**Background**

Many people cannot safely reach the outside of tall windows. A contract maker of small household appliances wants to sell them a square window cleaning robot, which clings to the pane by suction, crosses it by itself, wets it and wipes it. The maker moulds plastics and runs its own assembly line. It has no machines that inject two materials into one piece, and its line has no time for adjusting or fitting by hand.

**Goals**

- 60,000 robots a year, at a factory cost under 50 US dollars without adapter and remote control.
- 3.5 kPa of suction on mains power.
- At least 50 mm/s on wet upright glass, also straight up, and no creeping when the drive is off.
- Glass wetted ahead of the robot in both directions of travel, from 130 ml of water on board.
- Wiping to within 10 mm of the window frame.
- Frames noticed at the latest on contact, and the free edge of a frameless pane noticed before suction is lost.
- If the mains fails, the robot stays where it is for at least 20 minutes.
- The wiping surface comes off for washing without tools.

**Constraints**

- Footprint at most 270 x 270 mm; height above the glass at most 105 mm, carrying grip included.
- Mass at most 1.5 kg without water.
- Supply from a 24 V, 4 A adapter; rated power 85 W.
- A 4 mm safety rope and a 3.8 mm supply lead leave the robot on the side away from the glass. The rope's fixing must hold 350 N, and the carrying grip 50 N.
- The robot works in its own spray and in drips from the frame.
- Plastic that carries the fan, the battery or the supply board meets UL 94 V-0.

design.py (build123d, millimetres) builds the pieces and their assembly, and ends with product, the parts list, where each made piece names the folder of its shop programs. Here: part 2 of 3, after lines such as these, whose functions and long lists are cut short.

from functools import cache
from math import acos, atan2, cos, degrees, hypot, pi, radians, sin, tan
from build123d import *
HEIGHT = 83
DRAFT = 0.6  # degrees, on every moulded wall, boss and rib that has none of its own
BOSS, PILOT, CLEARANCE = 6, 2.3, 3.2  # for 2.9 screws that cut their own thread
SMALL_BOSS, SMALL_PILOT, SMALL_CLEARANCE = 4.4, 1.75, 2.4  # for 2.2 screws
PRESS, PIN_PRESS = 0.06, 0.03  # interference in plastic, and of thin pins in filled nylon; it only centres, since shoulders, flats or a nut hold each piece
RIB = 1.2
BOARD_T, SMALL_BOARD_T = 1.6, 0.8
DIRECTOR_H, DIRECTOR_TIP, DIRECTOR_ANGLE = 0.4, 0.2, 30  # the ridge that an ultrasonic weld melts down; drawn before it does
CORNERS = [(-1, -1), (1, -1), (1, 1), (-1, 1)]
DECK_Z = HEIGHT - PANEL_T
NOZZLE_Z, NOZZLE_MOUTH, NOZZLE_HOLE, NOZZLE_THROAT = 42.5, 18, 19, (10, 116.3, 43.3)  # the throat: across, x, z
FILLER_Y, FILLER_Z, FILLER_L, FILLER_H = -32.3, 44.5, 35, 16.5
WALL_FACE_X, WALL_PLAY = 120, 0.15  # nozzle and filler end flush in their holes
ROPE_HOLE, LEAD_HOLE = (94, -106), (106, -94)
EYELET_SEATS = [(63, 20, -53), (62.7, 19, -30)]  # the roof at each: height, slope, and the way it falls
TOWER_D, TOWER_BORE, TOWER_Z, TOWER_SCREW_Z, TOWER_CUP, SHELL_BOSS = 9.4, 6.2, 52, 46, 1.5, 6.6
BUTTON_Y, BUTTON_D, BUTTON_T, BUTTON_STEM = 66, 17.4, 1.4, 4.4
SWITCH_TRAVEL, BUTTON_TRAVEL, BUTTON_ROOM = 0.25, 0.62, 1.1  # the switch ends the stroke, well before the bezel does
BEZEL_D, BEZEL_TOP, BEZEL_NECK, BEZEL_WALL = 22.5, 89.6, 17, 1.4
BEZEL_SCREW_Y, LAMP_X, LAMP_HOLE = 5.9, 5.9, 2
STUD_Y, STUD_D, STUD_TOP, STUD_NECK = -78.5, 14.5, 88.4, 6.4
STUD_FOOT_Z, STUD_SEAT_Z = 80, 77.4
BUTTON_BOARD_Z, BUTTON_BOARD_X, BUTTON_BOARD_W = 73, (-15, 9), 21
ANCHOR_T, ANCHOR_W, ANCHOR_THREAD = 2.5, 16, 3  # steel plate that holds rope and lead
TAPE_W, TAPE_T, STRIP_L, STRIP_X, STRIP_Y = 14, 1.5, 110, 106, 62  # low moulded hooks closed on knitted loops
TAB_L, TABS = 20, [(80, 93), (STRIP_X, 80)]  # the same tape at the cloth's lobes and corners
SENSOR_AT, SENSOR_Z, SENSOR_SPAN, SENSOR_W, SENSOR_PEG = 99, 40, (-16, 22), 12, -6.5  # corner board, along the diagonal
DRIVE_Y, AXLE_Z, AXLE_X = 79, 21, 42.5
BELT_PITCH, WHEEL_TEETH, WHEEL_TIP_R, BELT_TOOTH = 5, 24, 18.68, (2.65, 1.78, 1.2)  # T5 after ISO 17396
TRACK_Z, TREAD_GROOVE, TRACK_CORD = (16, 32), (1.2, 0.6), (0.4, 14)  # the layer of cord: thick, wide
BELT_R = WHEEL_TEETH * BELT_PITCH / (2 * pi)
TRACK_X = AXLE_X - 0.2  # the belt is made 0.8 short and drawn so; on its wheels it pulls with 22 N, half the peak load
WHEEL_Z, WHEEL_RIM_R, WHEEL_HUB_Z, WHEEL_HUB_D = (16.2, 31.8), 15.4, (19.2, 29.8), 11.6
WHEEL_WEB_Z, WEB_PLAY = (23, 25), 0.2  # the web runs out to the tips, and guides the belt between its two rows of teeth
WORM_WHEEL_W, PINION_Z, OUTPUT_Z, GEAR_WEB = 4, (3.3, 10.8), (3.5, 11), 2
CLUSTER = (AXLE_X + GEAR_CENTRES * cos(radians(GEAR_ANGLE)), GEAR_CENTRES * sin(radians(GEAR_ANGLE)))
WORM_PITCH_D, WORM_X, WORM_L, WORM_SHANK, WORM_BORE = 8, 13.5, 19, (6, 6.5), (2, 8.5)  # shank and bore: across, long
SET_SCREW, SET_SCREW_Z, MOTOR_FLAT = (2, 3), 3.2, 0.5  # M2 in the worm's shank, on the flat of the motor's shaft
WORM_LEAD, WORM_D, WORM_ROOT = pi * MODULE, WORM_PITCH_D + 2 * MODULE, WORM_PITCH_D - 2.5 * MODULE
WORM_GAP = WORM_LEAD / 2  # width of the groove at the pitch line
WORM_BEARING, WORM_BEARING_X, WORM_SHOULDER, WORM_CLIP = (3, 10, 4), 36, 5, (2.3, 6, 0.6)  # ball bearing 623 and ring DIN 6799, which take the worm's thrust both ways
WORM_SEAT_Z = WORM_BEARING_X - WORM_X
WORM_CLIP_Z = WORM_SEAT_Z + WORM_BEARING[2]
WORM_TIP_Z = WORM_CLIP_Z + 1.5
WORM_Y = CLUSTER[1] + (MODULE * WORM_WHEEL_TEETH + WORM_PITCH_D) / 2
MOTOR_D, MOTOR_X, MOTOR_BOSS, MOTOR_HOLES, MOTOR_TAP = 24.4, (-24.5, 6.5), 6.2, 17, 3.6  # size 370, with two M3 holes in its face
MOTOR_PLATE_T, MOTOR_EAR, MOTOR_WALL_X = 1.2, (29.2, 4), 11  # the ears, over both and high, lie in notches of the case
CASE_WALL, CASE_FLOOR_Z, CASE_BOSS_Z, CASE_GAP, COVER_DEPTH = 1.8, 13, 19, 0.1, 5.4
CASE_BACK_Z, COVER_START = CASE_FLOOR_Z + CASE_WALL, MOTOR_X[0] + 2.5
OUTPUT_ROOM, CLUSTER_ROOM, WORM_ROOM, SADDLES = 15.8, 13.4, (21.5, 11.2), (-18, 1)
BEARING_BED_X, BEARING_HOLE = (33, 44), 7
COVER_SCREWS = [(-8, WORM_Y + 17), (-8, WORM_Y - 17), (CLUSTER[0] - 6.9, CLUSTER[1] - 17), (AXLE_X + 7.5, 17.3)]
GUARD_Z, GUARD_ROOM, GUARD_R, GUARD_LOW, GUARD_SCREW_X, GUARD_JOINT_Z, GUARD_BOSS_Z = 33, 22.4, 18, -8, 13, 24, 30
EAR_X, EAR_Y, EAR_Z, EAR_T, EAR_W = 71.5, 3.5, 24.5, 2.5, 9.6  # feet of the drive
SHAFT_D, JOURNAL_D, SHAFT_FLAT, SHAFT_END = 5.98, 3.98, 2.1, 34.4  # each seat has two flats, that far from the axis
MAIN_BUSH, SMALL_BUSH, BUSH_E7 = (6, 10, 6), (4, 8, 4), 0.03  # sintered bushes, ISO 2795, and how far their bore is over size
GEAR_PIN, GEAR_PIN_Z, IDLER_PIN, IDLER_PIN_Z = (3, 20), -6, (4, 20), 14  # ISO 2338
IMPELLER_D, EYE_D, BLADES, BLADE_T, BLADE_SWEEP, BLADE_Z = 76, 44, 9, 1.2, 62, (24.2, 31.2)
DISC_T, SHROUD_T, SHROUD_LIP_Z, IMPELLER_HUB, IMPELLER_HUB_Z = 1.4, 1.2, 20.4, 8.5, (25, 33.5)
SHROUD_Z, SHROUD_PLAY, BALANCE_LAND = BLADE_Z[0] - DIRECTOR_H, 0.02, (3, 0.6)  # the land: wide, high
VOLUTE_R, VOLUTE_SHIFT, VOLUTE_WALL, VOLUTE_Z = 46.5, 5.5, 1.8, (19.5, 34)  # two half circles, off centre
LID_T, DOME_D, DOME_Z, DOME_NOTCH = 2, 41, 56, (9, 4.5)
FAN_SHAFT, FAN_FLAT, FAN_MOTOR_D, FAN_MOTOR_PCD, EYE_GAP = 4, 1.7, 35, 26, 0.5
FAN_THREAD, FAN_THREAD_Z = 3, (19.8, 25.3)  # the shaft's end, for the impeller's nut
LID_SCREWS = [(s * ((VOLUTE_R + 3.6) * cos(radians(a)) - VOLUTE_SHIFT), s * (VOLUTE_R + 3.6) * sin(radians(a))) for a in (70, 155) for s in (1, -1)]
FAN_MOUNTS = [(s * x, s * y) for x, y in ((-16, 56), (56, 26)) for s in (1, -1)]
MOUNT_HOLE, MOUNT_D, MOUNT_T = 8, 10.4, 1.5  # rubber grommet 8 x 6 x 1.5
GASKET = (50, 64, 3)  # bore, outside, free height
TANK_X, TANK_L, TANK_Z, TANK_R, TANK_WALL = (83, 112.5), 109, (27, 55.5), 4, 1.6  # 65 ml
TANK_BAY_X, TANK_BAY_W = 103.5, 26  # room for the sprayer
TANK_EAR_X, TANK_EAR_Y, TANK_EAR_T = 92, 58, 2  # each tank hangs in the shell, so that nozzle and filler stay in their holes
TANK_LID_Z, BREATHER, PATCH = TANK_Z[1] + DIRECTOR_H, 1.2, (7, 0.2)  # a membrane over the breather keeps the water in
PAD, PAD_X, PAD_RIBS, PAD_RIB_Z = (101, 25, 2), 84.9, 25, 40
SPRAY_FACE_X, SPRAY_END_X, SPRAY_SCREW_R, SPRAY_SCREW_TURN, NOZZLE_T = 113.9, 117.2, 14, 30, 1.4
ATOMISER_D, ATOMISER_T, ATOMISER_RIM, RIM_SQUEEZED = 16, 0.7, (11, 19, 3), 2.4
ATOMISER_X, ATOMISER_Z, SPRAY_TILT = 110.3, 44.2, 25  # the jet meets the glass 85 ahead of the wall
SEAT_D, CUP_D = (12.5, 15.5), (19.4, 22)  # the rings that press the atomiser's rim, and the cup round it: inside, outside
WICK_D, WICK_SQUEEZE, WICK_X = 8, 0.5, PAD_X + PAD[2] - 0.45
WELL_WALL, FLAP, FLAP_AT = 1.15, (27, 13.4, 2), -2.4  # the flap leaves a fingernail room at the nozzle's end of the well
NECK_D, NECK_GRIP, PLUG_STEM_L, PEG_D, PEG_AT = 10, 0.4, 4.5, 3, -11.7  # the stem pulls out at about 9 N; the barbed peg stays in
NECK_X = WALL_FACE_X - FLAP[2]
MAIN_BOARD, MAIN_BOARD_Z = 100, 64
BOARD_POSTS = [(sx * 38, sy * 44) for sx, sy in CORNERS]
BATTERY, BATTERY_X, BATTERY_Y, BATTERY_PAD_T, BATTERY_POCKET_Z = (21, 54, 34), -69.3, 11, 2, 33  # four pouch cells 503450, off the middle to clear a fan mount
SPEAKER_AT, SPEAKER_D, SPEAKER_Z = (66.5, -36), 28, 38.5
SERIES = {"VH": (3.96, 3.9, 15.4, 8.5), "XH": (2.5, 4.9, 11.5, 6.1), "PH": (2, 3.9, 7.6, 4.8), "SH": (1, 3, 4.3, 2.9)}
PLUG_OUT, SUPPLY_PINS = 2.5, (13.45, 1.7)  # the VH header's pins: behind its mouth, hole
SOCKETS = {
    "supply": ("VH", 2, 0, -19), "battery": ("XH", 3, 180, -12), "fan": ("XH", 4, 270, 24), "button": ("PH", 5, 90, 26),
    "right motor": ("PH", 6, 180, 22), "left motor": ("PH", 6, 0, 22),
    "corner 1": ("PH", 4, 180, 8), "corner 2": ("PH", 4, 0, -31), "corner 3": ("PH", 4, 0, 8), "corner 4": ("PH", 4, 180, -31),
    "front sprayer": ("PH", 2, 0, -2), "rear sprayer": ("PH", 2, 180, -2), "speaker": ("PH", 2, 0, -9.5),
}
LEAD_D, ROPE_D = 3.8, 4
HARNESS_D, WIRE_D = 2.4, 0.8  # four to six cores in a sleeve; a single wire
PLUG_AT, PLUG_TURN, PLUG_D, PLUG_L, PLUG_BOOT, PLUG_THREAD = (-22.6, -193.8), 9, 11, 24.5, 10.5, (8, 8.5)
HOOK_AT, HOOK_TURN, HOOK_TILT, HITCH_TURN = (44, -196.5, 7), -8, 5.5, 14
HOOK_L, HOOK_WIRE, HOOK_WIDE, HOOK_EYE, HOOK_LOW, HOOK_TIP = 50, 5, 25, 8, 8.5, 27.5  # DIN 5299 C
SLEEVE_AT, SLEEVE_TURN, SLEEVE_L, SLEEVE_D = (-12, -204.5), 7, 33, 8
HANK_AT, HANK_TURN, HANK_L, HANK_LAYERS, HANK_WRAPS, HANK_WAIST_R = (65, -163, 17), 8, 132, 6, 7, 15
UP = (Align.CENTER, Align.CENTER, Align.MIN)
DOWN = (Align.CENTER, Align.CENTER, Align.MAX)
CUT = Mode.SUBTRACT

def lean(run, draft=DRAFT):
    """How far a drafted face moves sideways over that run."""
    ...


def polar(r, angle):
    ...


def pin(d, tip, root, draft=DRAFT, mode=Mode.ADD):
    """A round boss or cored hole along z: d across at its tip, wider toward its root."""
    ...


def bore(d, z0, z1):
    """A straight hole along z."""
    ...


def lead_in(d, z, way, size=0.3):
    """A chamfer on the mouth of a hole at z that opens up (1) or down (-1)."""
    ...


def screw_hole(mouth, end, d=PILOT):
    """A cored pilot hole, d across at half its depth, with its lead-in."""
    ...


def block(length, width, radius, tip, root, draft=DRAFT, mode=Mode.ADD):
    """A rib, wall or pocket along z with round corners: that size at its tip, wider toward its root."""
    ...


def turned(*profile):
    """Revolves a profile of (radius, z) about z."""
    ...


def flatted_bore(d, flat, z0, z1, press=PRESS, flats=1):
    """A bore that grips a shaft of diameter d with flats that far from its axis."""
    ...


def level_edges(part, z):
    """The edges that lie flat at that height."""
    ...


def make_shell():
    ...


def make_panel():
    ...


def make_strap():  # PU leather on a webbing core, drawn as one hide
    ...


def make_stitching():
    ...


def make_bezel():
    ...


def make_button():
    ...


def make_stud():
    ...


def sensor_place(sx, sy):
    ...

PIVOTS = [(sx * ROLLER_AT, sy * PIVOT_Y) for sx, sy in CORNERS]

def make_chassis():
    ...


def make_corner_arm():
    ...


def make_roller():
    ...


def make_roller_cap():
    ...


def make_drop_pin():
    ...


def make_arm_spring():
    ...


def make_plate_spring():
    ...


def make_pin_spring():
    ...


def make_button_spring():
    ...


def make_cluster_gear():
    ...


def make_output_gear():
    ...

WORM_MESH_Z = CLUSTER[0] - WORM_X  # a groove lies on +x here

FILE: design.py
def make_worm():
    half = [WORM_GAP / 2 + lean(r - WORM_PITCH_D / 2, 20) * way for r, way in ((WORM_ROOT / 2, -1), (WORM_D / 2 + 0.2, 1))]
    with BuildPart() as groove:
        with BuildLine():
            Helix(WORM_LEAD, WORM_LEAD, WORM_PITCH_D / 2)
        with BuildSketch(Plane.XZ):
            Polygon((WORM_ROOT / 2, -half[0]), (WORM_D / 2 + 0.2, -half[1]), (WORM_D / 2 + 0.2, half[1]), (WORM_ROOT / 2, half[0]), align=None)
        sweep(is_frenet=True)
    with BuildPart() as worm:
        with Locations(Rot(0, 0, 90)):
            pin(WORM_D, WORM_SHANK[1], WORM_L, 0)
        for k in range(-5, 4):
            add(groove.part.moved(Pos(0, 0, WORM_MESH_Z + k * WORM_LEAD)), mode=CUT)
        pin(WORM_SHANK[0], 0, WORM_SHANK[1], 0)
        journal, groove_r, groove_end = WORM_BEARING[0] / 2, WORM_CLIP[0] / 2, WORM_CLIP_Z + WORM_CLIP[2] + 0.05
        turned((0, WORM_L), (WORM_SHOULDER / 2, WORM_L), (WORM_SHOULDER / 2, WORM_SEAT_Z), (journal, WORM_SEAT_Z), (journal, WORM_CLIP_Z), (groove_r, WORM_CLIP_Z),
               (groove_r, groove_end), (journal, groove_end), (journal, WORM_TIP_Z - 0.3), (journal - 0.3, WORM_TIP_Z), (0, WORM_TIP_Z))
        bore(WORM_BORE[0], 0, WORM_BORE[1])
        lead_in(WORM_BORE[0], 0, -1)
        with Locations(Location((0, 0, SET_SCREW_Z), (0, 90, 0))):
            bore(SET_SCREW[0], -WORM_SHANK[0], WORM_SHANK[0])
    return worm.part


SHAFT_FLATS = [(OUTPUT_Z[0], CASE_FLOOR_Z - 0.2), WHEEL_HUB_Z]


def make_drive_shaft():
    start, step, c = OUTPUT_Z[0], WHEEL_HUB_Z[1], 0.3
    with BuildPart() as shaft:
        turned((0, start), (SHAFT_D / 2 - c, start), (SHAFT_D / 2, start + c), (SHAFT_D / 2, step - c), (SHAFT_D / 2 - c, step),
               (JOURNAL_D / 2, step), (JOURNAL_D / 2, SHAFT_END - c), (JOURNAL_D / 2 - c, SHAFT_END), (0, SHAFT_END))
        for low, high in SHAFT_FLATS:
            with Locations((0, 0, low)), PolarLocations(SHAFT_FLAT + SHAFT_D / 2, 2):
                Box(SHAFT_D, SHAFT_D, high - low, align=UP, mode=CUT)
    return shaft.part


def wheel_plan():
    """24 gaps for the belt's teeth, one of them on +y."""
    mouth, floor, depth = BELT_TOOTH[0] / 2 + 0.15, BELT_TOOTH[1] / 2 + 0.1, BELT_TOOTH[2] + 0.25
    with BuildSketch() as plan:
        Circle(WHEEL_TIP_R)
        with PolarLocations(WHEEL_TIP_R, WHEEL_TEETH):
            Polygon((0, -mouth), (0, mouth), (-depth, floor), (-depth, -floor), align=None, mode=CUT)
    return plan.sketch


@cache
def wheel_blank():
    """Toothed rim, web and hub, which the drive wheel and the idler share."""
    with BuildPart() as wheel:
        pin(2 * WHEEL_TIP_R, *WHEEL_WEB_Z, 0)
        for end, web in zip(WHEEL_Z, WHEEL_WEB_Z):
            extrude(wheel_plan().moved(Pos(0, 0, web)), end - web)
            pin(2 * WHEEL_RIM_R, web, end, mode=CUT)
        for tip, root in zip(WHEEL_HUB_Z, WHEEL_WEB_Z):
            pin(WHEEL_HUB_D, tip, root)
    return wheel.part


def make_drive_wheel():
    with BuildPart() as wheel:
        add(wheel_blank())
        flatted_bore(SHAFT_D, SHAFT_FLAT, *WHEEL_HUB_Z, flats=2)
    return wheel.part


def make_idler():
    low, high = WHEEL_HUB_Z
    with BuildPart() as idler:
        add(wheel_blank())
        bore(IDLER_PIN[0] + 1.5, low, high)
        for mouth, way in ((low, -1), (high, 1)):
            bore(SMALL_BUSH[1] - PRESS, mouth, mouth - way * SMALL_BUSH[2])
            lead_in(SMALL_BUSH[1], mouth, way)
    return idler.part


def track_stations(shift=0):
    """A place on the line of the axles for each tooth of the belt, or so many pitches further on, with +x pointing outward."""
    runs = round(2 * AXLE_X / BELT_PITCH)
    half = [Location((TRACK_X, 0), 360 * (k + shift) / WHEEL_TEETH - 90) for k in range(WHEEL_TEETH // 2)] + [Location((TRACK_X * (1 - 2 * (k + shift) / runs), 0), 90) for k in range(runs)]
    return half + [Rot(0, 0, 180) * place for place in half]


def make_track_cord():  # ten turns on the pitch line, drawn as one layer
    thick, wide = TRACK_CORD
    with BuildPart() as cord:
        with BuildSketch(Plane.XY.offset(sum(TRACK_Z) / 2)):
            SlotCenterToCenter(2 * TRACK_X, 2 * BELT_R + thick)
            SlotCenterToCenter(2 * TRACK_X, 2 * BELT_R - thick, mode=CUT)
        extrude(amount=wide / 2, both=True)
    return cord.part


def make_track():
    wide, narrow, high = BELT_TOOTH
    with BuildPart() as track:
        with BuildSketch(Plane.XY.offset(TRACK_Z[0])):
            SlotCenterToCenter(2 * TRACK_X, 2 * AXLE_Z)
            SlotCenterToCenter(2 * TRACK_X, 2 * WHEEL_TIP_R, mode=CUT)
            with Locations(*track_stations()), Locations((AXLE_Z, 0)):
                Rectangle(2 * TREAD_GROOVE[1], TREAD_GROOVE[0], mode=CUT)
            with Locations(*track_stations(0.5)), Locations((BELT_R - TRACK_CORD[0] / 2 + 0.02, 0)):
                Rectangle(1, 1, align=(Align.MAX, Align.CENTER), mode=CUT)  # left by the noses on which the cord is wound
        extrude(amount=TRACK_Z[1] - TRACK_Z[0])
        with BuildSketch(Plane.XY.offset(TRACK_Z[0]), Plane.XY.offset(WHEEL_WEB_Z[1] + WEB_PLAY)):
            with Locations(*track_stations()):
                Polygon((WHEEL_TIP_R + 0.1, -wide / 2), (WHEEL_TIP_R + 0.1, wide / 2), (WHEEL_TIP_R - high, narrow / 2), (WHEEL_TIP_R - high, -narrow / 2), align=None)
        extrude(amount=WHEEL_WEB_Z[0] - WEB_PLAY - TRACK_Z[0])
        add(make_track_cord(), mode=CUT)
    return track.part


def make_motor_plate():
    span, high = MOTOR_EAR
    with BuildPart() as plate:
        with BuildSketch() as plan:
            Circle(MOTOR_D / 2 - 0.2)
            with Locations((-CASE_GAP, 0)):
                Rectangle(high, span, align=(Align.MAX, Align.CENTER))
            fillet(plan.vertices(), 0.8)
            Circle(MOTOR_BOSS / 2 + 0.05, mode=CUT)
            with GridLocations(0, MOTOR_HOLES, 1, 2):
                Circle(CLEARANCE / 2, mode=CUT)
        extrude(amount=MOTOR_PLATE_T)
    return plate.part


WORM_MID = MOTOR_WALL_X + CASE_WALL + WORM_ROOM[0] / 2
BED_MID, BED_L = sum(BEARING_BED_X) / 2, BEARING_BED_X[1] - BEARING_BED_X[0]


def gear_rooms(wall, tip, root, mode=Mode.ADD, output=True):
    """The rooms of output gear, cluster gear and worm, or with a wall their outside."""
    for place, radius in [(CLUSTER, CLUSTER_ROOM)] + [((AXLE_X, 0), OUTPUT_ROOM)] * output:
        with Locations(place):
            pin(2 * (radius + wall), tip, root, 1, mode)
    with Locations((WORM_MID + wall / 10, WORM_Y)):
        block(WORM_ROOM[0] + 2 * wall, WORM_ROOM[1] + 2 * wall, 1 + wall, tip, root, 1, mode)


def along_motor(d, x0, x1, mode=CUT):
    with Locations(Location((0, WORM_Y, 0), (0, 90, 0))):
        pin(d, x0, x1, 0, mode)


def worm_way():
    """The way for the motor's shaft, and the seat of the worm's bearing, half in the case and half in the cover."""
    along_motor(6.4, MOTOR_WALL_X - 1, WORM_X + 1)
    along_motor(BEARING_HOLE, BEARING_BED_X[0], BEARING_BED_X[1] - CASE_WALL)
    along_motor(WORM_BEARING[1], WORM_BEARING_X - 0.05, WORM_BEARING_X + WORM_BEARING[2] + 0.05)


def gearbox_plan():
    """The joint face of case and cover."""
    with BuildSketch() as plan:
        for place, radius in ((CLUSTER, CLUSTER_ROOM), ((AXLE_X, 0), OUTPUT_ROOM)):
            with Locations(place):
                Circle(radius + CASE_WALL + 0.4)
        with Locations((BEARING_BED_X[1] + 0.6, WORM_Y - 1)):
            RectangleRounded(BEARING_BED_X[1] - MOTOR_X[1], WORM_ROOM[1] + 2 * CASE_WALL + 2.8, 3, align=(Align.MAX, Align.CENTER))
        with Locations((COVER_START, WORM_Y)):
            RectangleRounded(MOTOR_WALL_X - MOTOR_X[0], MOTOR_D + 2 * CASE_WALL + 2.4, 1, align=(Align.MIN, Align.CENTER))
        with Locations(*COVER_SCREWS):
            Circle(BOSS / 2 + 0.6)
    return plan.sketch


def guard_plan(inset=0, low=-15):
    """The side of the drive: round at the top corners, cut back at the lower ones."""
    half, top = AXLE_X + GUARD_ROOM + CASE_WALL - inset, GUARD_ROOM + CASE_WALL - inset
    with BuildSketch() as plan:
        Polygon((half, GUARD_LOW), (half, top), (-half, top), (-half, GUARD_LOW), (GUARD_LOW - low - half, low), (half + low - GUARD_LOW, low), align=None)
        fillet(plan.vertices().group_by(Axis.Y)[-1], GUARD_R - inset)
    return plan.sketch


def make_gear_case():
    with BuildPart() as case:
        with BuildSketch(Plane.XY.offset(CASE_FLOOR_Z)):
            add([guard_plan(), gearbox_plan()])
        extrude(amount=CASE_WALL)
        gear_rooms(CASE_WALL - 0.1, CASE_GAP, CASE_FLOOR_Z)
        with Locations(*[(x, WORM_Y) for x in SADDLES]):
            block(2, MOTOR_D + 2 * CASE_WALL, 0, CASE_GAP, CASE_FLOOR_Z)
        rail_start, rail_end = SADDLES[0] - 2, MOTOR_WALL_X - 1
        for side in (-1, 1):
            with Locations((0, WORM_Y + side * (MOTOR_D / 2 + 1.4))):
                with Locations(((rail_start + rail_end) / 2, 0)):
                    block(rail_end - rail_start, 1.6, 0, CASE_GAP, CASE_FLOOR_Z)
                with Locations((MOTOR_X[1] + MOTOR_PLATE_T / 2, 0)):
                    block(MOTOR_PLATE_T + 0.3, 3, 0, CASE_GAP + MOTOR_EAR[1] + 0.1, 0, 2, CUT)  # for the motor plate's ear
        with Locations((BED_MID, WORM_Y - 1.3)):
            block(BED_L, WORM_ROOM[1] + 2 * CASE_WALL + 2.4, 2, CASE_GAP, CASE_FLOOR_Z, 1)
        with Locations(*COVER_SCREWS):
            pin(BOSS, CASE_GAP, CASE_FLOOR_Z)
        with Locations(Location(COVER_SCREWS[2], 68) * Pos(BOSS / 2, 0)):
            block(BOSS / 2, BOSS - 1, 0, CASE_GAP, CASE_FLOOR_Z)  # ties the lowest boss to the wall
        gear_rooms(0, CASE_FLOOR_Z, CASE_GAP, CUT)
        along_motor(MOTOR_D, MOTOR_X[0], MOTOR_X[1])
        worm_way()
        with Locations((BED_MID + 0.7, WORM_Y)):
            block(BED_L - 5, WORM_ROOM[1] - 0.4, 1, WORM_BEARING[1] / 2 + CASE_WALL, CASE_BACK_Z, 1, CUT)  # cores the bed from behind
        with Locations(*COVER_SCREWS):
            screw_hole(CASE_GAP, CASE_FLOOR_Z)
        with Locations(CLUSTER):
            pin(GEAR_PIN[0] + 2.4, PINION_Z[1] + 0.2, CASE_FLOOR_Z, 0)
            bore(GEAR_PIN[0] - PIN_PRESS, PINION_Z[1], GEAR_PIN_Z + GEAR_PIN[1])
            bore(GEAR_PIN[0] / 2, PINION_Z[1], CASE_BACK_Z)  # vent; the step stops the pin
            lead_in(GEAR_PIN[0], PINION_Z[1] + 0.2, -1, 0.2)
        with Locations((AXLE_X, 0)):
            pin(MAIN_BUSH[1] + 4, CASE_BOSS_Z, CASE_BACK_Z)
            bore(MAIN_BUSH[1] - PRESS, CASE_FLOOR_Z, CASE_BOSS_Z)
            lead_in(MAIN_BUSH[1], CASE_BOSS_Z, 1)
        with Locations((-AXLE_X, 0)):
            pin(IDLER_PIN[0] + 4, CASE_BOSS_Z, CASE_BACK_Z)
            bore(IDLER_PIN[0] - PIN_PRESS, IDLER_PIN_Z, CASE_BOSS_Z)
            lead_in(IDLER_PIN[0], CASE_BOSS_Z, 1)
        with Locations((-GUARD_SCREW_X, 0), (GUARD_SCREW_X, 0)):
            pin(BOSS, GUARD_JOINT_Z, CASE_BACK_Z)
            screw_hole(GUARD_JOINT_Z, CASE_BACK_Z)
    return case.part


def motor_bed(d, x0, x1):
    """Half a cylinder round the motor, with draft on its front end."""
    with BuildPart() as bed:
        along_motor(d, x0, x1 + 1, Mode.ADD)
        with Locations((x0, WORM_Y)):
            block(2 * (x1 - x0), d + 2, 0, -d / 2 - 0.1, 0, mode=Mode.INTERSECT)
    return bed.part


def make_gear_cover():
    with BuildPart() as cover:
        extrude(gearbox_plan(), -CASE_WALL)
        gear_rooms(CASE_WALL - 0.2, -COVER_DEPTH - CASE_WALL, -CASE_WALL, output=False)
        with Locations((BED_MID, WORM_Y)):
            block(BED_L, WORM_ROOM[1] + 2 * CASE_WALL - 0.4, 2, -COVER_DEPTH - CASE_WALL, -CASE_WALL, 1)
        add(motor_bed(MOTOR_D + 2 * CASE_WALL, COVER_START, MOTOR_WALL_X + CASE_WALL - 0.2))
        gear_rooms(0, -COVER_DEPTH, 0, CUT, output=False)
        add(motor_bed(MOTOR_D, MOTOR_X[0], MOTOR_WALL_X), mode=CUT)
        worm_way()
        with Locations(CLUSTER):
            pin(GEAR_PIN[0] + 3.4, -WORM_WHEEL_W / 2 - 0.2, -COVER_DEPTH)
            bore(GEAR_PIN[0] + 0.05, GEAR_PIN_Z - 0.3, 0)
            lead_in(GEAR_PIN[0], -WORM_WHEEL_W / 2 - 0.2, 1)
        with Locations((AXLE_X, 0)):  # keeps the shaft and its gear in their place
            pin(SHAFT_D + 2, OUTPUT_Z[0] - 0.2, 0)
            pin(SHAFT_D - 1, 0, OUTPUT_Z[0], mode=CUT)
        with Locations(*COVER_SCREWS):
            bore(CLEARANCE, -CASE_WALL, 0)
    return cover.part


def make_track_guard():
    back = GUARD_Z + CASE_WALL
    with BuildPart() as guard:
        loft([guard_plan(lean(z - CASE_BACK_Z) - 0.1).moved(Pos(0, 0, z)) for z in (CASE_BACK_Z, back)], ruled=True)
        loft([guard_plan(CASE_WALL - 0.3 + lean(z - CASE_BACK_Z), -20).moved(Pos(0, 0, z)) for z in (CASE_BACK_Z, GUARD_Z)], ruled=True, mode=CUT)
        with Locations((0, GUARD_LOW - 10)):
            block(4 * AXLE_X, 21, 0, GUARD_Z, CASE_BACK_Z, mode=CUT)  # open toward the glass
        with Locations((0, BELT_TOOTH[2] + 1.3 - WHEEL_TIP_R)):
            block(2 * (AXLE_X - WHEEL_TIP_R) - 5, 2, 0.9, TRACK_Z[0], back)  # shoe that backs the lower run
        with Locations((0, -15)):
            block(2 * (AXLE_X - WHEEL_TIP_R) - 7, 3, 0, GUARD_Z, back, 0)
        for side in (-1, 1):
            with Locations((side * (EAR_X - 0.8), EAR_Y + EAR_T / 2)):
                block(EAR_W, EAR_T - 2 * lean(4.5 + BOSS / 2), 0, EAR_Z + 4.5, CASE_BACK_Z)
            with Locations(Location((side * EAR_X, EAR_Y, EAR_Z), (-90, 0, 0))):
                bore(CLEARANCE, -0.5, EAR_T + 0.5)
            with Locations((side * GUARD_SCREW_X, 0)):
                pin(TOWER_D, GUARD_JOINT_Z - 1.5, GUARD_Z)
                bore(BOSS + 0.2, GUARD_JOINT_Z - 1.5, GUARD_JOINT_Z)  # locates on the case's boss
                pin(TOWER_BORE, GUARD_JOINT_Z + 2, back, mode=CUT)
                bore(CLEARANCE, GUARD_JOINT_Z, back)
        with Locations((AXLE_X, 0)):
            pin(SMALL_BUSH[1] + 3.6, GUARD_BOSS_Z, GUARD_Z)
            bore(SMALL_BUSH[1] - PRESS, GUARD_BOSS_Z, GUARD_BOSS_Z + SMALL_BUSH[2])
            bore(JOURNAL_D + 1.5, GUARD_BOSS_Z, back)
            lead_in(SMALL_BUSH[1], GUARD_BOSS_Z, -1)
        with Locations((-AXLE_X, 0)):
            pin(IDLER_PIN[0] + 4, GUARD_BOSS_Z, GUARD_Z)
            bore(IDLER_PIN[0] + 0.05, GUARD_BOSS_Z, IDLER_PIN_Z + IDLER_PIN[1] + 0.05)
            bore(IDLER_PIN[0] / 2, GUARD_BOSS_Z, back)  # vent; the step keeps the pin in
            lead_in(IDLER_PIN[0], GUARD_BOSS_Z, -1)
    return guard.part


# ================================================================ fan
def volute_plan():
    with BuildSketch() as plan:
        SlotCenterToCenter(2 * VOLUTE_SHIFT, 2 * (VOLUTE_R + VOLUTE_WALL + 0.4))
        with Locations(*LID_SCREWS):
            Circle(BOSS / 2 + 0.8)
    return plan.sketch


def make_fan_housing():
    low, high = VOLUTE_Z
    floor = low + VOLUTE_WALL
    with BuildPart() as wall:  # from the tongue half round to the outlet
        with Locations((-VOLUTE_SHIFT, 0)):
            pin(2 * (VOLUTE_R + VOLUTE_WALL), high, floor)
            pin(2 * VOLUTE_R, floor, high, mode=CUT)
        with Locations((0, -VOLUTE_R)):
            block(3 * VOLUTE_R, 2 * VOLUTE_R, 0, floor, high, mode=CUT)
    with BuildPart() as housing:
        extrude(volute_plan().moved(Pos(0, 0, low)), VOLUTE_WALL)
        with PolarLocations(0, 2):
            add(wall.part)
        with Locations(*LID_SCREWS):
            pin(BOSS, high, floor)
            screw_hole(high, floor)
        bore(EYE_D + 2 * (SHROUD_T + EYE_GAP), low, floor)
    return housing.part


def dome_notches():
    """Ways for the motor's lead and its cooling air."""
    with BuildPart() as notches:
        with PolarLocations(DOME_D / 2, 3, start_angle=-90):
            block(7, DOME_NOTCH[0], 0, DOME_Z - DOME_NOTCH[1], DOME_Z + LID_T, 3)
    return notches.part


def make_fan_lid():
    low = VOLUTE_Z[1]
    reach = VOLUTE_R + lean(low - VOLUTE_Z[0] - VOLUTE_WALL) - 0.05
    with BuildPart() as lip:  # centres the housing, and so its inlet, on the motor
        with Locations((-VOLUTE_SHIFT, 0)):
            pin(2 * (reach - lean(RIB, 12)), low - RIB, low, 12)
            bore(2 * (reach - RIB), low - RIB, low)
        with Locations((0, 15)):
            Box(3 * VOLUTE_R, VOLUTE_R, 3 * low, align=(Align.CENTER, Align.MIN, Align.CENTER), mode=Mode.INTERSECT)
    with BuildPart() as lid:
        with PolarLocations(0, 2):
            add(lip.part)
        with BuildSketch(Plane.XY.offset(low)):
            for x, y in FAN_MOUNTS:
                with Locations(Location((x, y), degrees(atan2(y, x))) * Pos(-4, 0)):
                    SlotCenterToCenter(8, MOUNT_D + 2)
        extrude(amount=MOUNT_T)
        extrude(volute_plan().moved(Pos(0, 0, low)), LID_T)
        pin(DOME_D + 2 * LID_T, DOME_Z + LID_T, low + LID_T)
        pin(DOME_D, DOME_Z, low, mode=CUT)
        add(dome_notches(), mode=CUT)
        with PolarLocations(FAN_MOTOR_PCD / 2, 3, start_angle=90):
            bore(3.4, DOME_Z, DOME_Z + LID_T)
        bore(12.05, DOME_Z, DOME_Z + LID_T)  # pilot for the motor
        lead_in(12.05, DOME_Z, -1)
        with Locations(*LID_SCREWS):
            bore(CLEARANCE, low, low + LID_T)
        with Locations(*FAN_MOUNTS):
            bore(MOUNT_HOLE, low, low + LID_T)
    return lid.part


def make_impeller():
    low, high = BLADE_Z
    inner, outer = EYE_D / 2 + SHROUD_T + BLADE_T / 2 + SHROUD_PLAY, IMPELLER_D / 2 - BLADE_T / 2 - 0.2
    with BuildPart() as blade:  # curved back from the way it turns
        for z, thick in ((low, BLADE_T), (high, BLADE_T + 2 * lean(high - low))):
            with BuildSketch(Plane.XY.offset(z)):
                with BuildLine(mode=Mode.PRIVATE) as line:
                    ThreePointArc(polar(inner, 0), polar((inner + outer) / 2, -0.53 * BLADE_SWEEP), polar(outer, -BLADE_SWEEP))
                SlotArc(line.edge(), thick)
        loft(ruled=True)
        for z in (low, SHROUD_Z):  # energy director
            with BuildSketch(Plane.XY.offset(z)):
                SlotArc(line.edge(), DIRECTOR_TIP + 2 * lean(z - SHROUD_Z, DIRECTOR_ANGLE))
        loft(ruled=True)
    with BuildPart() as impeller:
        pin(IMPELLER_D, high, high + DISC_T + BALANCE_LAND[1], 0)
        bore(IMPELLER_D - 2 * BALANCE_LAND[0], high + DISC_T, high + DISC_T + BALANCE_LAND[1])  # the balancing machine trims the land that is left
        with PolarLocations(0, BLADES):
            add(blade.part)
        for end in IMPELLER_HUB_Z:
            pin(IMPELLER_HUB, end, high + DISC_T / 2)
        flatted_bore(FAN_SHAFT, FAN_FLAT, *IMPELLER_HUB_Z, PIN_PRESS)
    return impeller.part


def make_shroud():
    eye, top, pilot = EYE_D / 2, SHROUD_Z, BLADE_Z[0] + 0.8
    with BuildPart() as shroud:
        pin(IMPELLER_D, top, top - SHROUD_T, 0)
        pin(EYE_D + 2 * SHROUD_T, SHROUD_LIP_Z, top - SHROUD_T)  # runs in the housing's inlet
        pin(EYE_D + 2 * SHROUD_T, pilot, top, 0)  # centres the blades
        chamfer(level_edges(shroud, pilot), 0.3)
        pin(2 * eye, SHROUD_LIP_Z, pilot, mode=CUT)
    return shroud.part


def make_fan_gasket():
    with BuildPart() as gasket:
        pin(GASKET[1], 0, GASKET[2], 0)
        bore(GASKET[0], 0, GASKET[2])
    return gasket.part


# ================================================================ tanks and sprayers
def facing_out(y, z):
    """A frame on the line through the +x wall: its z is the robot's x."""
    return Plane.YZ.location * Pos(y, z)


ATOMISER_PLACE = Location((0, 0, ATOMISER_X), (SPRAY_TILT, 0, 0))  # in the frame that faces out at its height
SPRAY_SCREWS = [polar(side * SPRAY_SCREW_R, SPRAY_SCREW_TURN) for side in (-1, 1)]


def tank_plan(inset):
    """The tank from above, with the sprayer's bay."""
    back, front, bay, end, side = TANK_X[0] + inset, TANK_X[1] - inset, TANK_BAY_X - inset, TANK_L / 2 - inset, TANK_BAY_W / 2 + inset
    half = [(bay, side), (front, side + 0.5), (front, end), (back, end)]
    with BuildSketch() as plan:
        Polygon(*half, *[(x, -y) for x, y in reversed(half)], align=None)
        fillet(plan.vertices().filter_by(lambda v: abs(v.X - bay) > 0.01), TANK_R - inset)
        fillet(plan.vertices().filter_by(lambda v: abs(v.X - bay) < 0.01), 1 + inset)
    return plan.sketch


def tank_form(inset, root, tip, draft=DRAFT):
    """That plan at the root, drafted toward the tip."""
    return extrude(tank_plan(inset).moved(Pos(0, 0, root)), abs(tip - root), dir=(0, 0, tip - root), taper=draft, mode=Mode.PRIVATE)


def rim_seat(side, root):
    """A ring along x, cut on the slant to press the back (-1) or the front (1) of the atomiser's rim."""
    face = Plane(ATOMISER_PLACE).offset(side * RIM_SQUEEZED / 2)
    tip = ATOMISER_X - side * SEAT_D[1] / 3
    with BuildPart() as seat:
        with Locations((0, face.origin.Y)):
            pin(SEAT_D[1], tip, root)
            pin(SEAT_D[0], root, tip, mode=CUT)
        split(bisect_by=face, keep=Keep.TOP if side > 0 else Keep.BOTTOM)
    return seat.part


def make_tank():
    low, high = TANK_Z
    bay, front = TANK_BAY_X - 0.8, TANK_X[1] - 1.3
    with BuildPart() as holder:  # for the atomiser
        pin(CUP_D[1], SPRAY_FACE_X, bay)
        with Locations(Rot(0, 0, SPRAY_SCREW_TURN)):
            block(2 * SPRAY_SCREW_R, SMALL_BOSS - 0.6, 0, SPRAY_FACE_X, bay)
        with Locations(*SPRAY_SCREWS):
            pin(SMALL_BOSS + 0.4, SPRAY_FACE_X, bay)
        pin(CUP_D[0], TANK_BAY_X, SPRAY_FACE_X, mode=CUT)
        with Locations((0, -CUP_D[1] / 2)):
            block(2.4, 4, 0, TANK_BAY_X, SPRAY_FACE_X, mode=CUT)  # way out for its lead
        add(rim_seat(-1, bay))
    with BuildPart() as well:  # shut all round, so that what is spilt stays out of the body
        length, width = FILLER_L - 2 * WALL_PLAY, FILLER_H - 2 * WALL_PLAY
        block(length, width, width / 2, WALL_FACE_X, front)
        chamfer(level_edges(well, WALL_FACE_X), 0.3)
        block(length - 2 * WELL_WALL, width - 2 * WELL_WALL, width / 2, TANK_X[1], WALL_FACE_X, mode=CUT)
        block(NECK_D + 3.2, width - WELL_WALL, 3.5, NECK_X, front)
        with Locations((PEG_AT, 0)):
            pin(PEG_D + 2.4, NECK_X, front)
    with BuildPart() as tank:
        add(tank_form(0, high, low))
        with Locations((TANK_EAR_X, 0)):
            block(BOSS + 2, 2 * TANK_EAR_Y + BOSS + 2, BOSS / 2 + 0.9, high - TANK_EAR_T, high, 0)
        with Locations(facing_out(0, ATOMISER_Z)):
            add(holder.part)
            bore(WICK_D - WICK_SQUEEZE, bay - 2, TANK_BAY_X)
            with Locations(*SPRAY_SCREWS):
                screw_hole(SPRAY_FACE_X, TANK_BAY_X + 1, SMALL_PILOT)
        with Locations(facing_out(FILLER_Y, FILLER_Z)):
            add(well.part)
            for at, d in ((0, NECK_D), (PEG_AT, PEG_D)):
                with Locations((at, 0)):
                    pin(d, front - 2, NECK_X, mode=CUT)
                    lead_in(d + 0.2, NECK_X, 1, 0.4)
        add(tank_form(TANK_WALL, high, low + TANK_WALL), mode=CUT)
        with Locations(*[(PAD_X + PAD[2] + 2.2, s * PAD_RIBS) for s in (-1, 1)]):
            block(4, RIB, 0, PAD_RIB_Z, low + TANK_WALL)  # hold the pad to the wall
        with Locations((TANK_EAR_X, -TANK_EAR_Y), (TANK_EAR_X, TANK_EAR_Y)):
            bore(CLEARANCE, high - TANK_EAR_T, high)
    return tank.part


def make_tank_lid():
    tongue, ridge = TANK_WALL + 0.15, DIRECTOR_TIP / 2 + lean(DIRECTOR_H, DIRECTOR_ANGLE)
    with BuildPart() as lid:
        add(tank_form(0, 0, TANK_WALL))
        add(tank_form(TANK_WALL / 2 - ridge, 0, -DIRECTOR_H, DIRECTOR_ANGLE))  # energy director, all round on the middle of the rim
        add(tank_form(TANK_WALL / 2 + DIRECTOR_TIP / 2, -DIRECTOR_H, 0, DIRECTOR_ANGLE), mode=CUT)
        add(tank_form(tongue, 0, -1.8, 3))  # leads the lid in, and keeps the flash out of the water
        add(tank_form(tongue + RIB, -1.8, 0, 0), mode=CUT)
        with Locations((TANK_EAR_X, 0)):
            bore(BREATHER, 0, TANK_WALL)
    return lid.part


def make_wick():
    with BuildPart() as wick:
        pin(WICK_D, WICK_X, SPRAY_FACE_X, 0)
        chamfer(level_edges(wick, WICK_X), 0.5)
        split(bisect_by=Plane(ATOMISER_PLACE).offset(-ATOMISER_T / 2), keep=Keep.BOTTOM)
    return wick.part


def make_wick_pad():
    with BuildPart() as pad:
        block(*PAD[:2], 2, PAD[2], 0, 0)
    return pad.part

def make_nozzle():
    back, wall, (throat, throat_x, throat_z) = SPRAY_FACE_X, SPRAY_END_X - 1.3, NOZZLE_THROAT
    with BuildPart() as nozzle:
        with BuildSketch(Plane.XY.offset(back)):
            SlotCenterToCenter(2 * SPRAY_SCREW_R, SMALL_BOSS + 1.4, rotation=SPRAY_SCREW_TURN)
            with Locations(*SPRAY_SCREWS):
                Circle(SMALL_CLEARANCE / 2, mode=CUT)
        extrude(amount=NOZZLE_T)
        pin(CUP_D[1] + 0.8, SPRAY_END_X, back)
        pin(CUP_D[0] + 0.2, wall, back, mode=CUT)
        add(rim_seat(1, wall))
        with Locations((0, NOZZLE_Z - ATOMISER_Z)):
            pin(NOZZLE_HOLE - 2 * WALL_PLAY, WALL_FACE_X, SPRAY_END_X)
        for d, x, z in ((NOZZLE_MOUTH, WALL_FACE_X, NOZZLE_Z), (throat, throat_x, throat_z)):
            with BuildSketch(Plane((0, z - ATOMISER_Z, x))):
                Circle(d / 2)
        loft(ruled=True, mode=CUT)
        with Locations((0, throat_z - ATOMISER_Z)):
            bore(throat, wall, throat_x)
    return nozzle.part


def make_filler_plug():
    barb = TANK_X[1] - TANK_WALL - 0.3
    with BuildPart() as plug:
        with Locations((FLAP_AT, 0)):
            block(*FLAP[:2], FLAP[1] / 2, WALL_FACE_X, NECK_X, 0)
        fillet(level_edges(plug, WALL_FACE_X), 0.6)
        pin(NECK_D + NECK_GRIP, NECK_X - PLUG_STEM_L, NECK_X)
        chamfer(level_edges(plug, NECK_X - PLUG_STEM_L), 0.6)
        pin(NECK_D - 3, NECK_X, NECK_X - PLUG_STEM_L, mode=CUT)
        with Locations((PEG_AT, 0)):
            pin(PEG_D + NECK_GRIP / 2, barb, NECK_X)
            pin(PEG_D - 0.6, barb - 2, barb, 24)
    return plug.part


# ================================================================ boards
def bare_board(x0, x1, width, radius, thickness, holes):
    with BuildPart() as board:
        with BuildSketch():
            with Locations(((x0 + x1) / 2, 0)):
                RectangleRounded(x1 - x0, width, radius)
            for place, d in holes:
                with Locations(place):
                    Circle(d / 2, mode=CUT)
        extrude(amount=thickness)
    return board.part


MAIN_OUTLINE = (-MAIN_BOARD / 2, MAIN_BOARD / 2, MAIN_BOARD, 3, BOARD_T, [(place, CLEARANCE) for place in BOARD_POSTS])
SENSOR_OUTLINE = (*SENSOR_SPAN, SENSOR_W, 3, BOARD_T, [((0, 0), CLEARANCE), ((SENSOR_PEG, 0), 2)])
BUTTON_OUTLINE = (*BUTTON_BOARD_X, BUTTON_BOARD_W, 2, SMALL_BOARD_T, [((0, s * BEZEL_SCREW_Y), SMALL_CLEARANCE) for s in (-1, 1)])


def make_main_board():
    with BuildPart() as board:
        add(bare_board(*MAIN_OUTLINE))
        with Locations((MAIN_BOARD / 2 - SUPPLY_PINS[0], SOCKETS["supply"][3])), GridLocations(0, SERIES["VH"][0], 1, 2):
            bore(SUPPLY_PINS[1], 0, BOARD_T)
    return board.part


def make_sensor_board():
    return bare_board(*SENSOR_OUTLINE)


def make_button_board():
    return bare_board(*BUTTON_OUTLINE)


def make_battery_pad():
    with BuildPart() as pad:
        block(BATTERY[0] - 1, BATTERY[1] - 1, 2, BATTERY_PAD_T, 0, 0)
    return pad.part


# ================================================================ bought parts
@cache
def make_screw(d, length, pointed=True):
    """Pan head with a cross recess."""
    head, high, point = (1.9 * d, 0.83 * d, 0.8 * d) if pointed else (5.6, 2.4, 0.36)
    with BuildPart() as screw:
        turned((0, -length), (d / 2 - point / 2 if pointed else d / 2 - point, -length), (d / 2, point - length), (d / 2, 0), (head / 2, 0), (head / 2, 0.55 * high), (head / 3, high), (0, high))
        with Locations((0, 0, high)), PolarLocations(0, 2, angular_range=180):
            Box(head / 2, d / 5, 0.6 * high, align=DOWN, mode=CUT)
    return screw.part


def make_set_screw():
    d, length = SET_SCREW
    with BuildPart() as screw:
        turned((0, -length), (0.375 * d, -length), (d / 2, d / 8 - length), (d / 2, 0), (0, 0))
        with BuildSketch():
            RegularPolygon(0.225 * d, 6, major_radius=False)
        extrude(amount=-0.6 * d, mode=CUT)
    return screw.part


@cache
def make_ring(inside, outside, length, edge=0):
    """A washer, bush, tube, pin or disc."""
    with BuildPart() as ring:
        pin(outside, 0, length, 0)
        if edge:
            chamfer(ring.edges().filter_by(GeomType.CIRCLE), edge)
        if inside:
            bore(inside, 0, length)
    return ring.part


@cache
def make_grommet(inside, neck, outside, panel, flange):
    with BuildPart() as grommet:
        for z in (0, -panel - flange):
            pin(outside, z, z + flange, 0)
        fillet(grommet.edges().filter_by(GeomType.CIRCLE), 0.4 * flange)
        pin(neck, -panel, 0, 0)
        bore(inside, -panel - flange, flange)
    return grommet.part


def make_tape(length):
    with BuildPart() as strip:
        Box(length, TAPE_W, TAPE_T / 2, align=UP)
    return strip.part


def make_track_motor():
    back, front = MOTOR_X
    with BuildPart() as motor:
        pin(MOTOR_D, back, front, 0)
        fillet(motor.edges().filter_by(GeomType.CIRCLE), 0.8)
        pin(MOTOR_BOSS, front, front + 1.8, 0)
        with GridLocations(0, MOTOR_HOLES, 1, 2):
            bore(3, front - MOTOR_TAP, front)
        with Locations((0, -9), (0, 9)):
            pin(1.6, back - 2, back, 0)  # the terminals carry the encoder board
        pin(MOTOR_D - 1.4, back - 3.2, back - 2, 0)
        with Locations((0, 8, back - 3.2)):
            Box(10, 3.6, 5, align=DOWN)  # its socket
        with Locations((-6.5, -2, back - 3.2), (6.5, -2, back - 3.2)):
            Box(1.5, 4, 3, align=DOWN)  # Hall sensors
        bore(WORM_BORE[0] + 0.1, back - 4, front + 2)
    return motor.part


def make_track_rotor():
    with BuildPart() as rotor:
        pin(WORM_BORE[0] - 0.02, MOTOR_X[0] - 6.5, WORM_X + WORM_BORE[1] - 1.5, 0)
        with Locations((0, -MOTOR_FLAT, WORM_X)):
            Box(WORM_BORE[0], WORM_BORE[0], WORM_BORE[1], align=(Align.CENTER, Align.MAX, Align.MIN), mode=CUT)
        pin(10, MOTOR_X[0] - 6.5, MOTOR_X[0] - 4, 0)  # magnet disc
    return rotor.part


def make_fan_stator():
    with BuildPart() as stator:
        top = DOME_Z
        turned((2.1, top - 18), (6, top - 18), (6, top - 16), (14, top - 16), (14, top - 7), (6, top - 7), (6, top - 5),
               (19, top - 5), (19, top), (6, top), (6, top + LID_T), (2.1, top + LID_T))  # wound stator, commutation board and base
        with PolarLocations(FAN_MOTOR_PCD / 2, 3, start_angle=90):
            bore(3, top - 4.8, top)
    return stator.part


def make_fan_rotor():
    (end, step), low, top, r = FAN_THREAD_Z, IMPELLER_HUB_Z[1], DOME_Z - 5.6, FAN_MOTOR_D / 2
    with BuildPart() as rotor:
        turned((0, end), (FAN_THREAD / 2, end), (FAN_THREAD / 2, step), (FAN_SHAFT / 2, step), (FAN_SHAFT / 2, low), (4, low), (4, low + 2.5),
               (r, low + 2.5), (r, top), (14.4, top), (14.4, low + 4), (FAN_SHAFT / 2, low + 4), (FAN_SHAFT / 2, DOME_Z + 1), (0, DOME_Z + 1))
        with Locations((FAN_FLAT + FAN_SHAFT / 2, 0, low)):
            Box(FAN_SHAFT, FAN_SHAFT, 10, align=DOWN, mode=CUT)
    return rotor.part


def make_atomiser_rim():
    inside, outside, high = ATOMISER_RIM
    with BuildPart() as rim:
        pin(outside, -high / 2, high / 2, 0)
        bore(inside, -high / 2, high / 2)
        bore(ATOMISER_D, -ATOMISER_T / 2, ATOMISER_T / 2)
        with Locations(Rot(90, 0, 0)):
            bore(1.7, ATOMISER_D / 2 - 0.1, outside)  # for the lead
    return rim.part


def make_battery():
    with BuildPart() as battery:
        Box(*BATTERY, align=UP)
        fillet(battery.edges(), 1.5)
    return battery.part


def make_speaker():
    r = SPEAKER_D / 2
    with BuildPart() as speaker:
        turned((0, -5), (6.75, -5), (6.75, -3.1), (11.4, -3.1), (11.7, -1.1), (r, -1.1), (r, 0), (r - 2, 0), (r - 2, -0.5), (r - 4.5, -0.4), (4.8, -1.8), (0, -0.7))
        with Locations((0, 9, -3.1)):
            Box(5, 3.6, 0.8, align=DOWN)  # terminals
    return speaker.part


@cache
def make_connector(series, ways):
    """Header and keyed plug; the mouth lies at the origin and faces +x."""
    pitch, ends, depth, high = SERIES[series]
    wide = (ways - 1) * pitch + ends
    with BuildPart() as connector:
        Box(depth, wide, high, align=(Align.MAX, Align.CENTER, Align.MIN))
        with Locations((0, 0, high / 2)):
            Box(PLUG_OUT, wide - 0.8, high - 1, align=(Align.MIN, Align.CENTER, Align.CENTER))
        with Locations((0, 0, high)):
            Box(depth / 2, pitch, 0.4, align=(Align.MAX, Align.CENTER, Align.MAX), mode=CUT)  # keyway
    return connector.part


def make_pressure_sensor():
    with BuildPart() as sensor:
        Box(7, 7, 3.2, align=DOWN)
        pin(3.1, -9.5, -3.2, 0)
        bore(1, -9.5, -3.2)
    return sensor.part


def make_switch_body():
    with BuildPart() as body:
        Box(6, 6, 3.5, align=UP)
        with GridLocations(7.4, 4.5, 2, 2):
            Box(1.6, 0.7, 0.3, align=UP)
        bore(3.7, 2.5 - SWITCH_TRAVEL, 3.5)
    return body.part


def make_lock_nut():
    """ISO 10511 M3."""
    with BuildPart() as nut:
        with BuildSketch():
            RegularPolygon(2.75, 6, major_radius=False)
        extrude(amount=2.4)
        pin(4.4, 4, 2.4, 14)
        bore(FAN_THREAD, 0, 4)
    return nut.part


def make_worm_clip():
    groove, outside, thick = WORM_CLIP
    with BuildPart() as clip:
        pin(outside, 0, thick, 0)
        bore(groove, 0, thick)
        Box(outside, 0.84 * groove, thick, align=(Align.MIN, Align.CENTER, Align.MIN), mode=CUT)
    return clip.part


def make_cord_grip():
    with BuildPart() as grip:
        turned((LEAD_D / 2, -7.2), (3.1, -7.2), (4.4, -ANCHOR_T - 0.1), (3.9, -ANCHOR_T - 0.1), (3.9, 0), (5.5, 0), (5.5, 4), (4.7, 4.8), (LEAD_D / 2, 4.8))
        Box(10, 1.2, 7.2, align=DOWN, mode=CUT)  # the halves close on the cord as they snap in
    return grip.part


def make_stopper_knot():
    with BuildPart() as knot:
        for z in (-ROPE_D / 2, -1.25 * ROPE_D):
            with Locations((0, 0, z)):
                Torus(ROPE_D / 2 + 0.4, ROPE_D / 2)
    return knot.part


def make_plug_body():
    r = PLUG_D / 2
    with BuildPart() as body:
        turned((0, 0), (r - 0.5, 0), (r, 0.5), (r, PLUG_L - 1.5), (r - 1.5, PLUG_L), (r - 2.1, PLUG_L + PLUG_BOOT), (0, PLUG_L + PLUG_BOOT))
        for k in range(3):
            for radius, z in ((r + 0.1, PLUG_L - 5 - 2.2 * k), (r - 1.6, PLUG_L + 3 + 2.5 * k)):  # grip ribs and boot
                with Locations((0, 0, z)):
                    Torus(radius, 0.45, mode=CUT)
    return body.part


def make_plug_barrel():
    d, long = PLUG_THREAD
    with BuildPart() as barrel:  # M8 x 0.75 round a 5.5 x 2.1 socket
        crests = [(d / 2 - 0.4 * (k % 2), -0.375 * k) for k in range(18)]
        turned((0, 0), *crests, (d / 2 - 0.4, -long), (2.85, -long), (2.85, -1), (1, -1), (1, 1 - long), (0, 0.5 - long))
    return barrel.part


def make_hook():
    small, big = (HOOK_EYE + HOOK_WIRE) / 2, (HOOK_WIDE - HOOK_WIRE) / 2
    high = HOOK_L - 1.5 * HOOK_WIRE - big
    turn = 180 + 2 * degrees(atan2(big - small, high - HOOK_EYE / 2))
    with BuildPart() as hook:
        with BuildLine(Plane.XZ):  # from the gate's tip over the wide end, down the back and round to the rivet
            Line((small, HOOK_TIP), (small, high))
            top = CenterArc((small - big, high), big, 0, turn)
            end = CenterArc((0, HOOK_EYE / 2), small, turn, 360 - turn)
            Line(top @ 1, end @ 0)
            Line(end @ 1, (small, HOOK_LOW + HOOK_WIRE / 2))
        with BuildSketch(Plane((small, 0, HOOK_LOW + HOOK_WIRE / 2))):
            Circle(HOOK_WIRE / 2)
        sweep()
        with Locations(*[(small, s * HOOK_WIRE * 0.68, z) for s in (-1, 1) for z in (HOOK_LOW + HOOK_WIRE * 0.25, HOOK_TIP - HOOK_WIRE * 0.1)]):
            Box(2 * HOOK_WIRE, HOOK_WIRE, 2 * HOOK_WIRE, mode=CUT)  # both ends are flattened, to go into the gate's forks
        with Locations((small - 0.83 * HOOK_WIRE, 0, HOOK_TIP + 0.45 * HOOK_WIRE)):
            Box(2 * HOOK_WIRE, HOOK_WIRE, 0.44 * HOOK_WIRE, mode=CUT)  # the notch that holds the gate's pin under load
        with Locations(Location((small, 0, HOOK_LOW), (90, 0, 0))):
            Cylinder(0.175 * HOOK_WIRE + 0.05, HOOK_WIRE, mode=CUT)
    return hook.part


def make_gate():
    with BuildPart() as gate:
        with Locations(((HOOK_EYE + HOOK_WIRE) / 2, 0, HOOK_LOW)):
            with Locations((0, 0, -HOOK_WIRE / 2)):
                Cylinder(HOOK_WIRE / 2, HOOK_TIP - HOOK_LOW + 1.34 * HOOK_WIRE, align=UP)
            Box(2 * HOOK_WIRE, 0.4 * HOOK_WIRE, 1.56 * HOOK_WIRE, mode=CUT)  # fork round the rivet
            with Locations((0, 0, HOOK_TIP - HOOK_LOW - 0.15 * HOOK_WIRE)):
                Box(2 * HOOK_WIRE, 0.4 * HOOK_WIRE, 2 * HOOK_WIRE, align=UP, mode=CUT)  # fork round the hook's end
            with Locations(Rot(90, 0, 0)):
                Cylinder(0.175 * HOOK_WIRE, HOOK_WIRE)  # rivet
            with Locations(Location((0, 0, HOOK_TIP - HOOK_LOW + 0.45 * HOOK_WIRE), (90, 0, 0))):
                Cylinder(0.15 * HOOK_WIRE, HOOK_WIRE * 0.95)  # pin that hooks into the notch
    return gate.part


def make_hitch():
    """The rope's bight through the hook's eye, and its turns behind."""
    with BuildPart() as hitch:
        with Locations(Location((-(HOOK_EYE + HOOK_WIRE) / 2, 0, 0), (90, 0, 0))):
            Torus((HOOK_WIRE + ROPE_D) / 2, ROPE_D / 2)
        for x, tilt in ((-12.5, 84), (-16.2, 96), (-19.6, 86)):
            with Locations(Location((x, 0, 0), (0, tilt, 0))):
                Torus(5, ROPE_D / 2)
    return hitch.part


def make_sleeve():
    r = SLEEVE_D / 2
    with BuildPart() as sleeve:  # shrunk over the rope and its tail
        turned((ROPE_D / 2, 0), (ROPE_D / 2 + 0.4, 0), (r, 7), (r - 0.5, 12), (r - 0.4, SLEEVE_L - 10), (r, SLEEVE_L), (ROPE_D / 2, SLEEVE_L))
    return sleeve.part


# ================================================================ assembly
def heading(at, turn, dip=0):
    """A frame whose z lies that way along the floor and whose x points to its left."""
    return Location(at, turn) * Rot(0, dip, 0) * Plane.YZ.location


def cable(d, finish, start, points, end, body="frame"):
    """A cable through the points; it leaves along start and arrives along end."""
    places = [Vector(point) for point in points]
    ways = [Vector(start)] + [(b - a).normalized() + (c - b).normalized() for a, b, c in zip(places, places[1:], places[2:])] + [Vector(end)]
    return {"d": d, "finish": finish, "through": [[body, [round(v, 2) for v in place], [round(v, 3) for v in way.normalized()]] for place, way in zip(places, ways)]}


def socket_place(name):
    series, ways, edge, along = SOCKETS[name]
    return Rot(0, 0, edge) * Pos(MAIN_BOARD / 2, along, MAIN_BOARD_Z + BOARD_T)


def headers(series, ways):
    return [socket_place(name) * make_connector(series, ways) for name in SOCKETS if SOCKETS[name][:2] == (series, ways)]


def mouth(place, series):
    """Where the wires leave a plug."""
    return (place * Pos(PLUG_OUT, 0, SERIES[series][3] / 2)).position


def harness(name, d, points, end, finish="black plastic"):
    """A cable from its socket on the main board."""
    return cable(d, finish, polar(1, SOCKETS[name][2]), [mouth(socket_place(name), SOCKETS[name][0]), *points], end)


def twin(name, points, end, apart):
    """A red and a black wire, side by side from one socket."""
    way = [mouth(socket_place(name), SOCKETS[name][0]), *points]
    return [cable(WIRE_D, finish, polar(1, SOCKETS[name][2]), [Vector(point) + side * Vector(apart) for point in way], end) for side, finish in ((1, "red plastic"), (-1, "black plastic"))]


def hank():
    """The rope in loops, two to a layer, and wound round their waist."""
    pitch, points = ROPE_D + 0.1, []
    waist = HANK_WRAPS * pitch / 2
    for k in range(2 * HANK_LAYERS):
        layer, outer = divmod(k, 2)
        level, r, stray = (layer - (HANK_LAYERS - 1) / 2) * pitch, 13 + outer * pitch, 3 * sin(2.4 * layer)
        squeeze = (0.5 + outer) * pitch * (1 - abs(level) / 60)
        for side in (1, -1):
            centre = HANK_L / 2 - 19 - level ** 2 / 18 + side * stray / 2
            bow = [(centre + r * sin(radians(a)), stray - r * cos(radians(a)), 1.1 * level - 3.5 + side * stray * cos(radians(a)) / 3) for a in (0, 60, 120, 180)]
            points += [(side * x, side * y, z) for x, y, z in [(waist - 3, -squeeze, 0.9 * level), *bow, (waist - 3, squeeze, 0.9 * level)]]
    for k in range(4 * HANK_WRAPS):
        points.append((k * pitch / 4 - waist, *polar(HANK_WAIST_R, 135 + 90 * k)))
    return [(Location(HANK_AT, HANK_TURN) * Pos(*point)).position for point in points]


def copies(name, count, first=1):
    return [f"{name}-{k}" for k in range(first, first + count)]


def put(names, way, travel=30):
    return {"put": names.split(", ") if isinstance(names, str) else names, "from": list(way), "travel": travel}


def first(names):
    return {"put": names.split(", ")}


SENSOR_SOCKET = Location((SENSOR_SPAN[0], 0, SENSOR_Z + BOARD_T), 180)
BUTTON_SOCKET = Location((BUTTON_BOARD_X[0], BUTTON_Y, BUTTON_BOARD_Z), (0, 180, 0))

if __name__ == "__main__":
    FLIP = Rot(180, 0, 0)
    ends = [Rot(0, 0, 0), Rot(0, 0, 180)]
    drives = [end * Pos(0, -DRIVE_Y, AXLE_Z) * Plane.XZ.location for end in ends]
    motors = [drive * Location((0, WORM_Y, 0), (0, 90, 0)) for drive in drives]
    worms = [drive * Plane((WORM_X, WORM_Y, 0), x_dir=(0, -1, 0), z_dir=(1, 0, 0)).location for drive in drives]
    arms = [Location(pivot, 90 - 90 * sy) for pivot, (sx, sy) in zip(PIVOTS, CORNERS)]
    sprayers = [end * facing_out(0, ATOMISER_Z) for end in ends]
    sensors = [sensor_place(sx, sy) for sx, sy in CORNERS]
    eyelets = [Location((*hole, z), fall) * Rot(0, slope, 0) for hole, (z, slope, fall) in zip((ROPE_HOLE, LEAD_HOLE), EYELET_SEATS)]
    hook = heading(HOOK_AT, HOOK_TURN, HOOK_TILT) * Pos(0, 0, -HOOK_EYE / 2)
    plug = heading((*PLUG_AT, PLUG_D / 2), PLUG_TURN)
    sleeve = heading((*SLEEVE_AT, SLEEVE_D / 2), SLEEVE_TURN)
    screw, small_screw = make_screw(2.9, 9.5), make_screw(2.2, 6.5)
    case, cover, guard, track = make_gear_case(), make_gear_cover(), make_track_guard(), make_track()
    worm, cluster, output, shaft, wheel, idler = make_worm(), make_cluster_gear(), make_output_gear(), make_drive_shaft(), make_drive_wheel(), make_idler()
    motor, rotor, small_bush = make_track_motor(), make_track_rotor(), make_ring(SMALL_BUSH[0] + BUSH_E7, *SMALL_BUSH[1:])
    arm, roller, cap, drop_pin = make_corner_arm(), make_roller(), make_roller_cap(), make_drop_pin()
    arm_spring, pin_spring, plate_spring, sensor_board = make_arm_spring(), make_pin_spring(), make_plate_spring(), make_sensor_board()
    strip, tab, cord, motor_plate, wick = make_tape(STRIP_L), make_tape(TAB_L), make_track_cord(), make_motor_plate(), make_wick()
    tank, tank_lid, nozzle, filler_plug, rim = make_tank(), make_tank_lid(), make_nozzle(), make_filler_plug(), make_atomiser_rim()

    assembly = Compound(children=[
        Pos() * make_chassis(),  # Chassis-1
        Pos() * make_shell(),  # Shell-1
        Pos(0, 0, DECK_Z) * make_panel(),  # Panel-1
        Pos(0, 0, HEIGHT) * make_strap(),  # Strap-1
        Pos(0, 0, HEIGHT) * make_stitching(),  # Stitching-1
        Pos(0, STUD_Y) * make_stud(),  # Stud-1
        Pos(0, STUD_Y, STUD_SEAT_Z) * FLIP * screw,  # Stud screw-1
        Pos(0, BUTTON_Y) * make_bezel(),  # Bezel-1
        Pos(0, BUTTON_Y) * make_button(),  # Button-1
        Pos(0, BUTTON_Y, DECK_Z + BEZEL_WALL) * make_button_spring(),  # Button spring-1
        Pos(0, BUTTON_Y, DECK_Z) * FLIP * make_ring(2.7, 6, 0.5),  # Button washer-1
        Pos(0, BUTTON_Y, DECK_Z - 0.5) * FLIP * small_screw,  # Button screw-1
        Pos(0, BUTTON_Y, BUTTON_BOARD_Z) * make_button_board(),  # Button board-1
        Pos(0, BUTTON_Y, BUTTON_BOARD_Z + SMALL_BOARD_T) * make_switch_body(),  # Switch-1
        Pos(0, BUTTON_Y, BUTTON_BOARD_Z + SMALL_BOARD_T + 2.5) * make_ring(0, 3.5, 2.5),  # Switch plunger-1
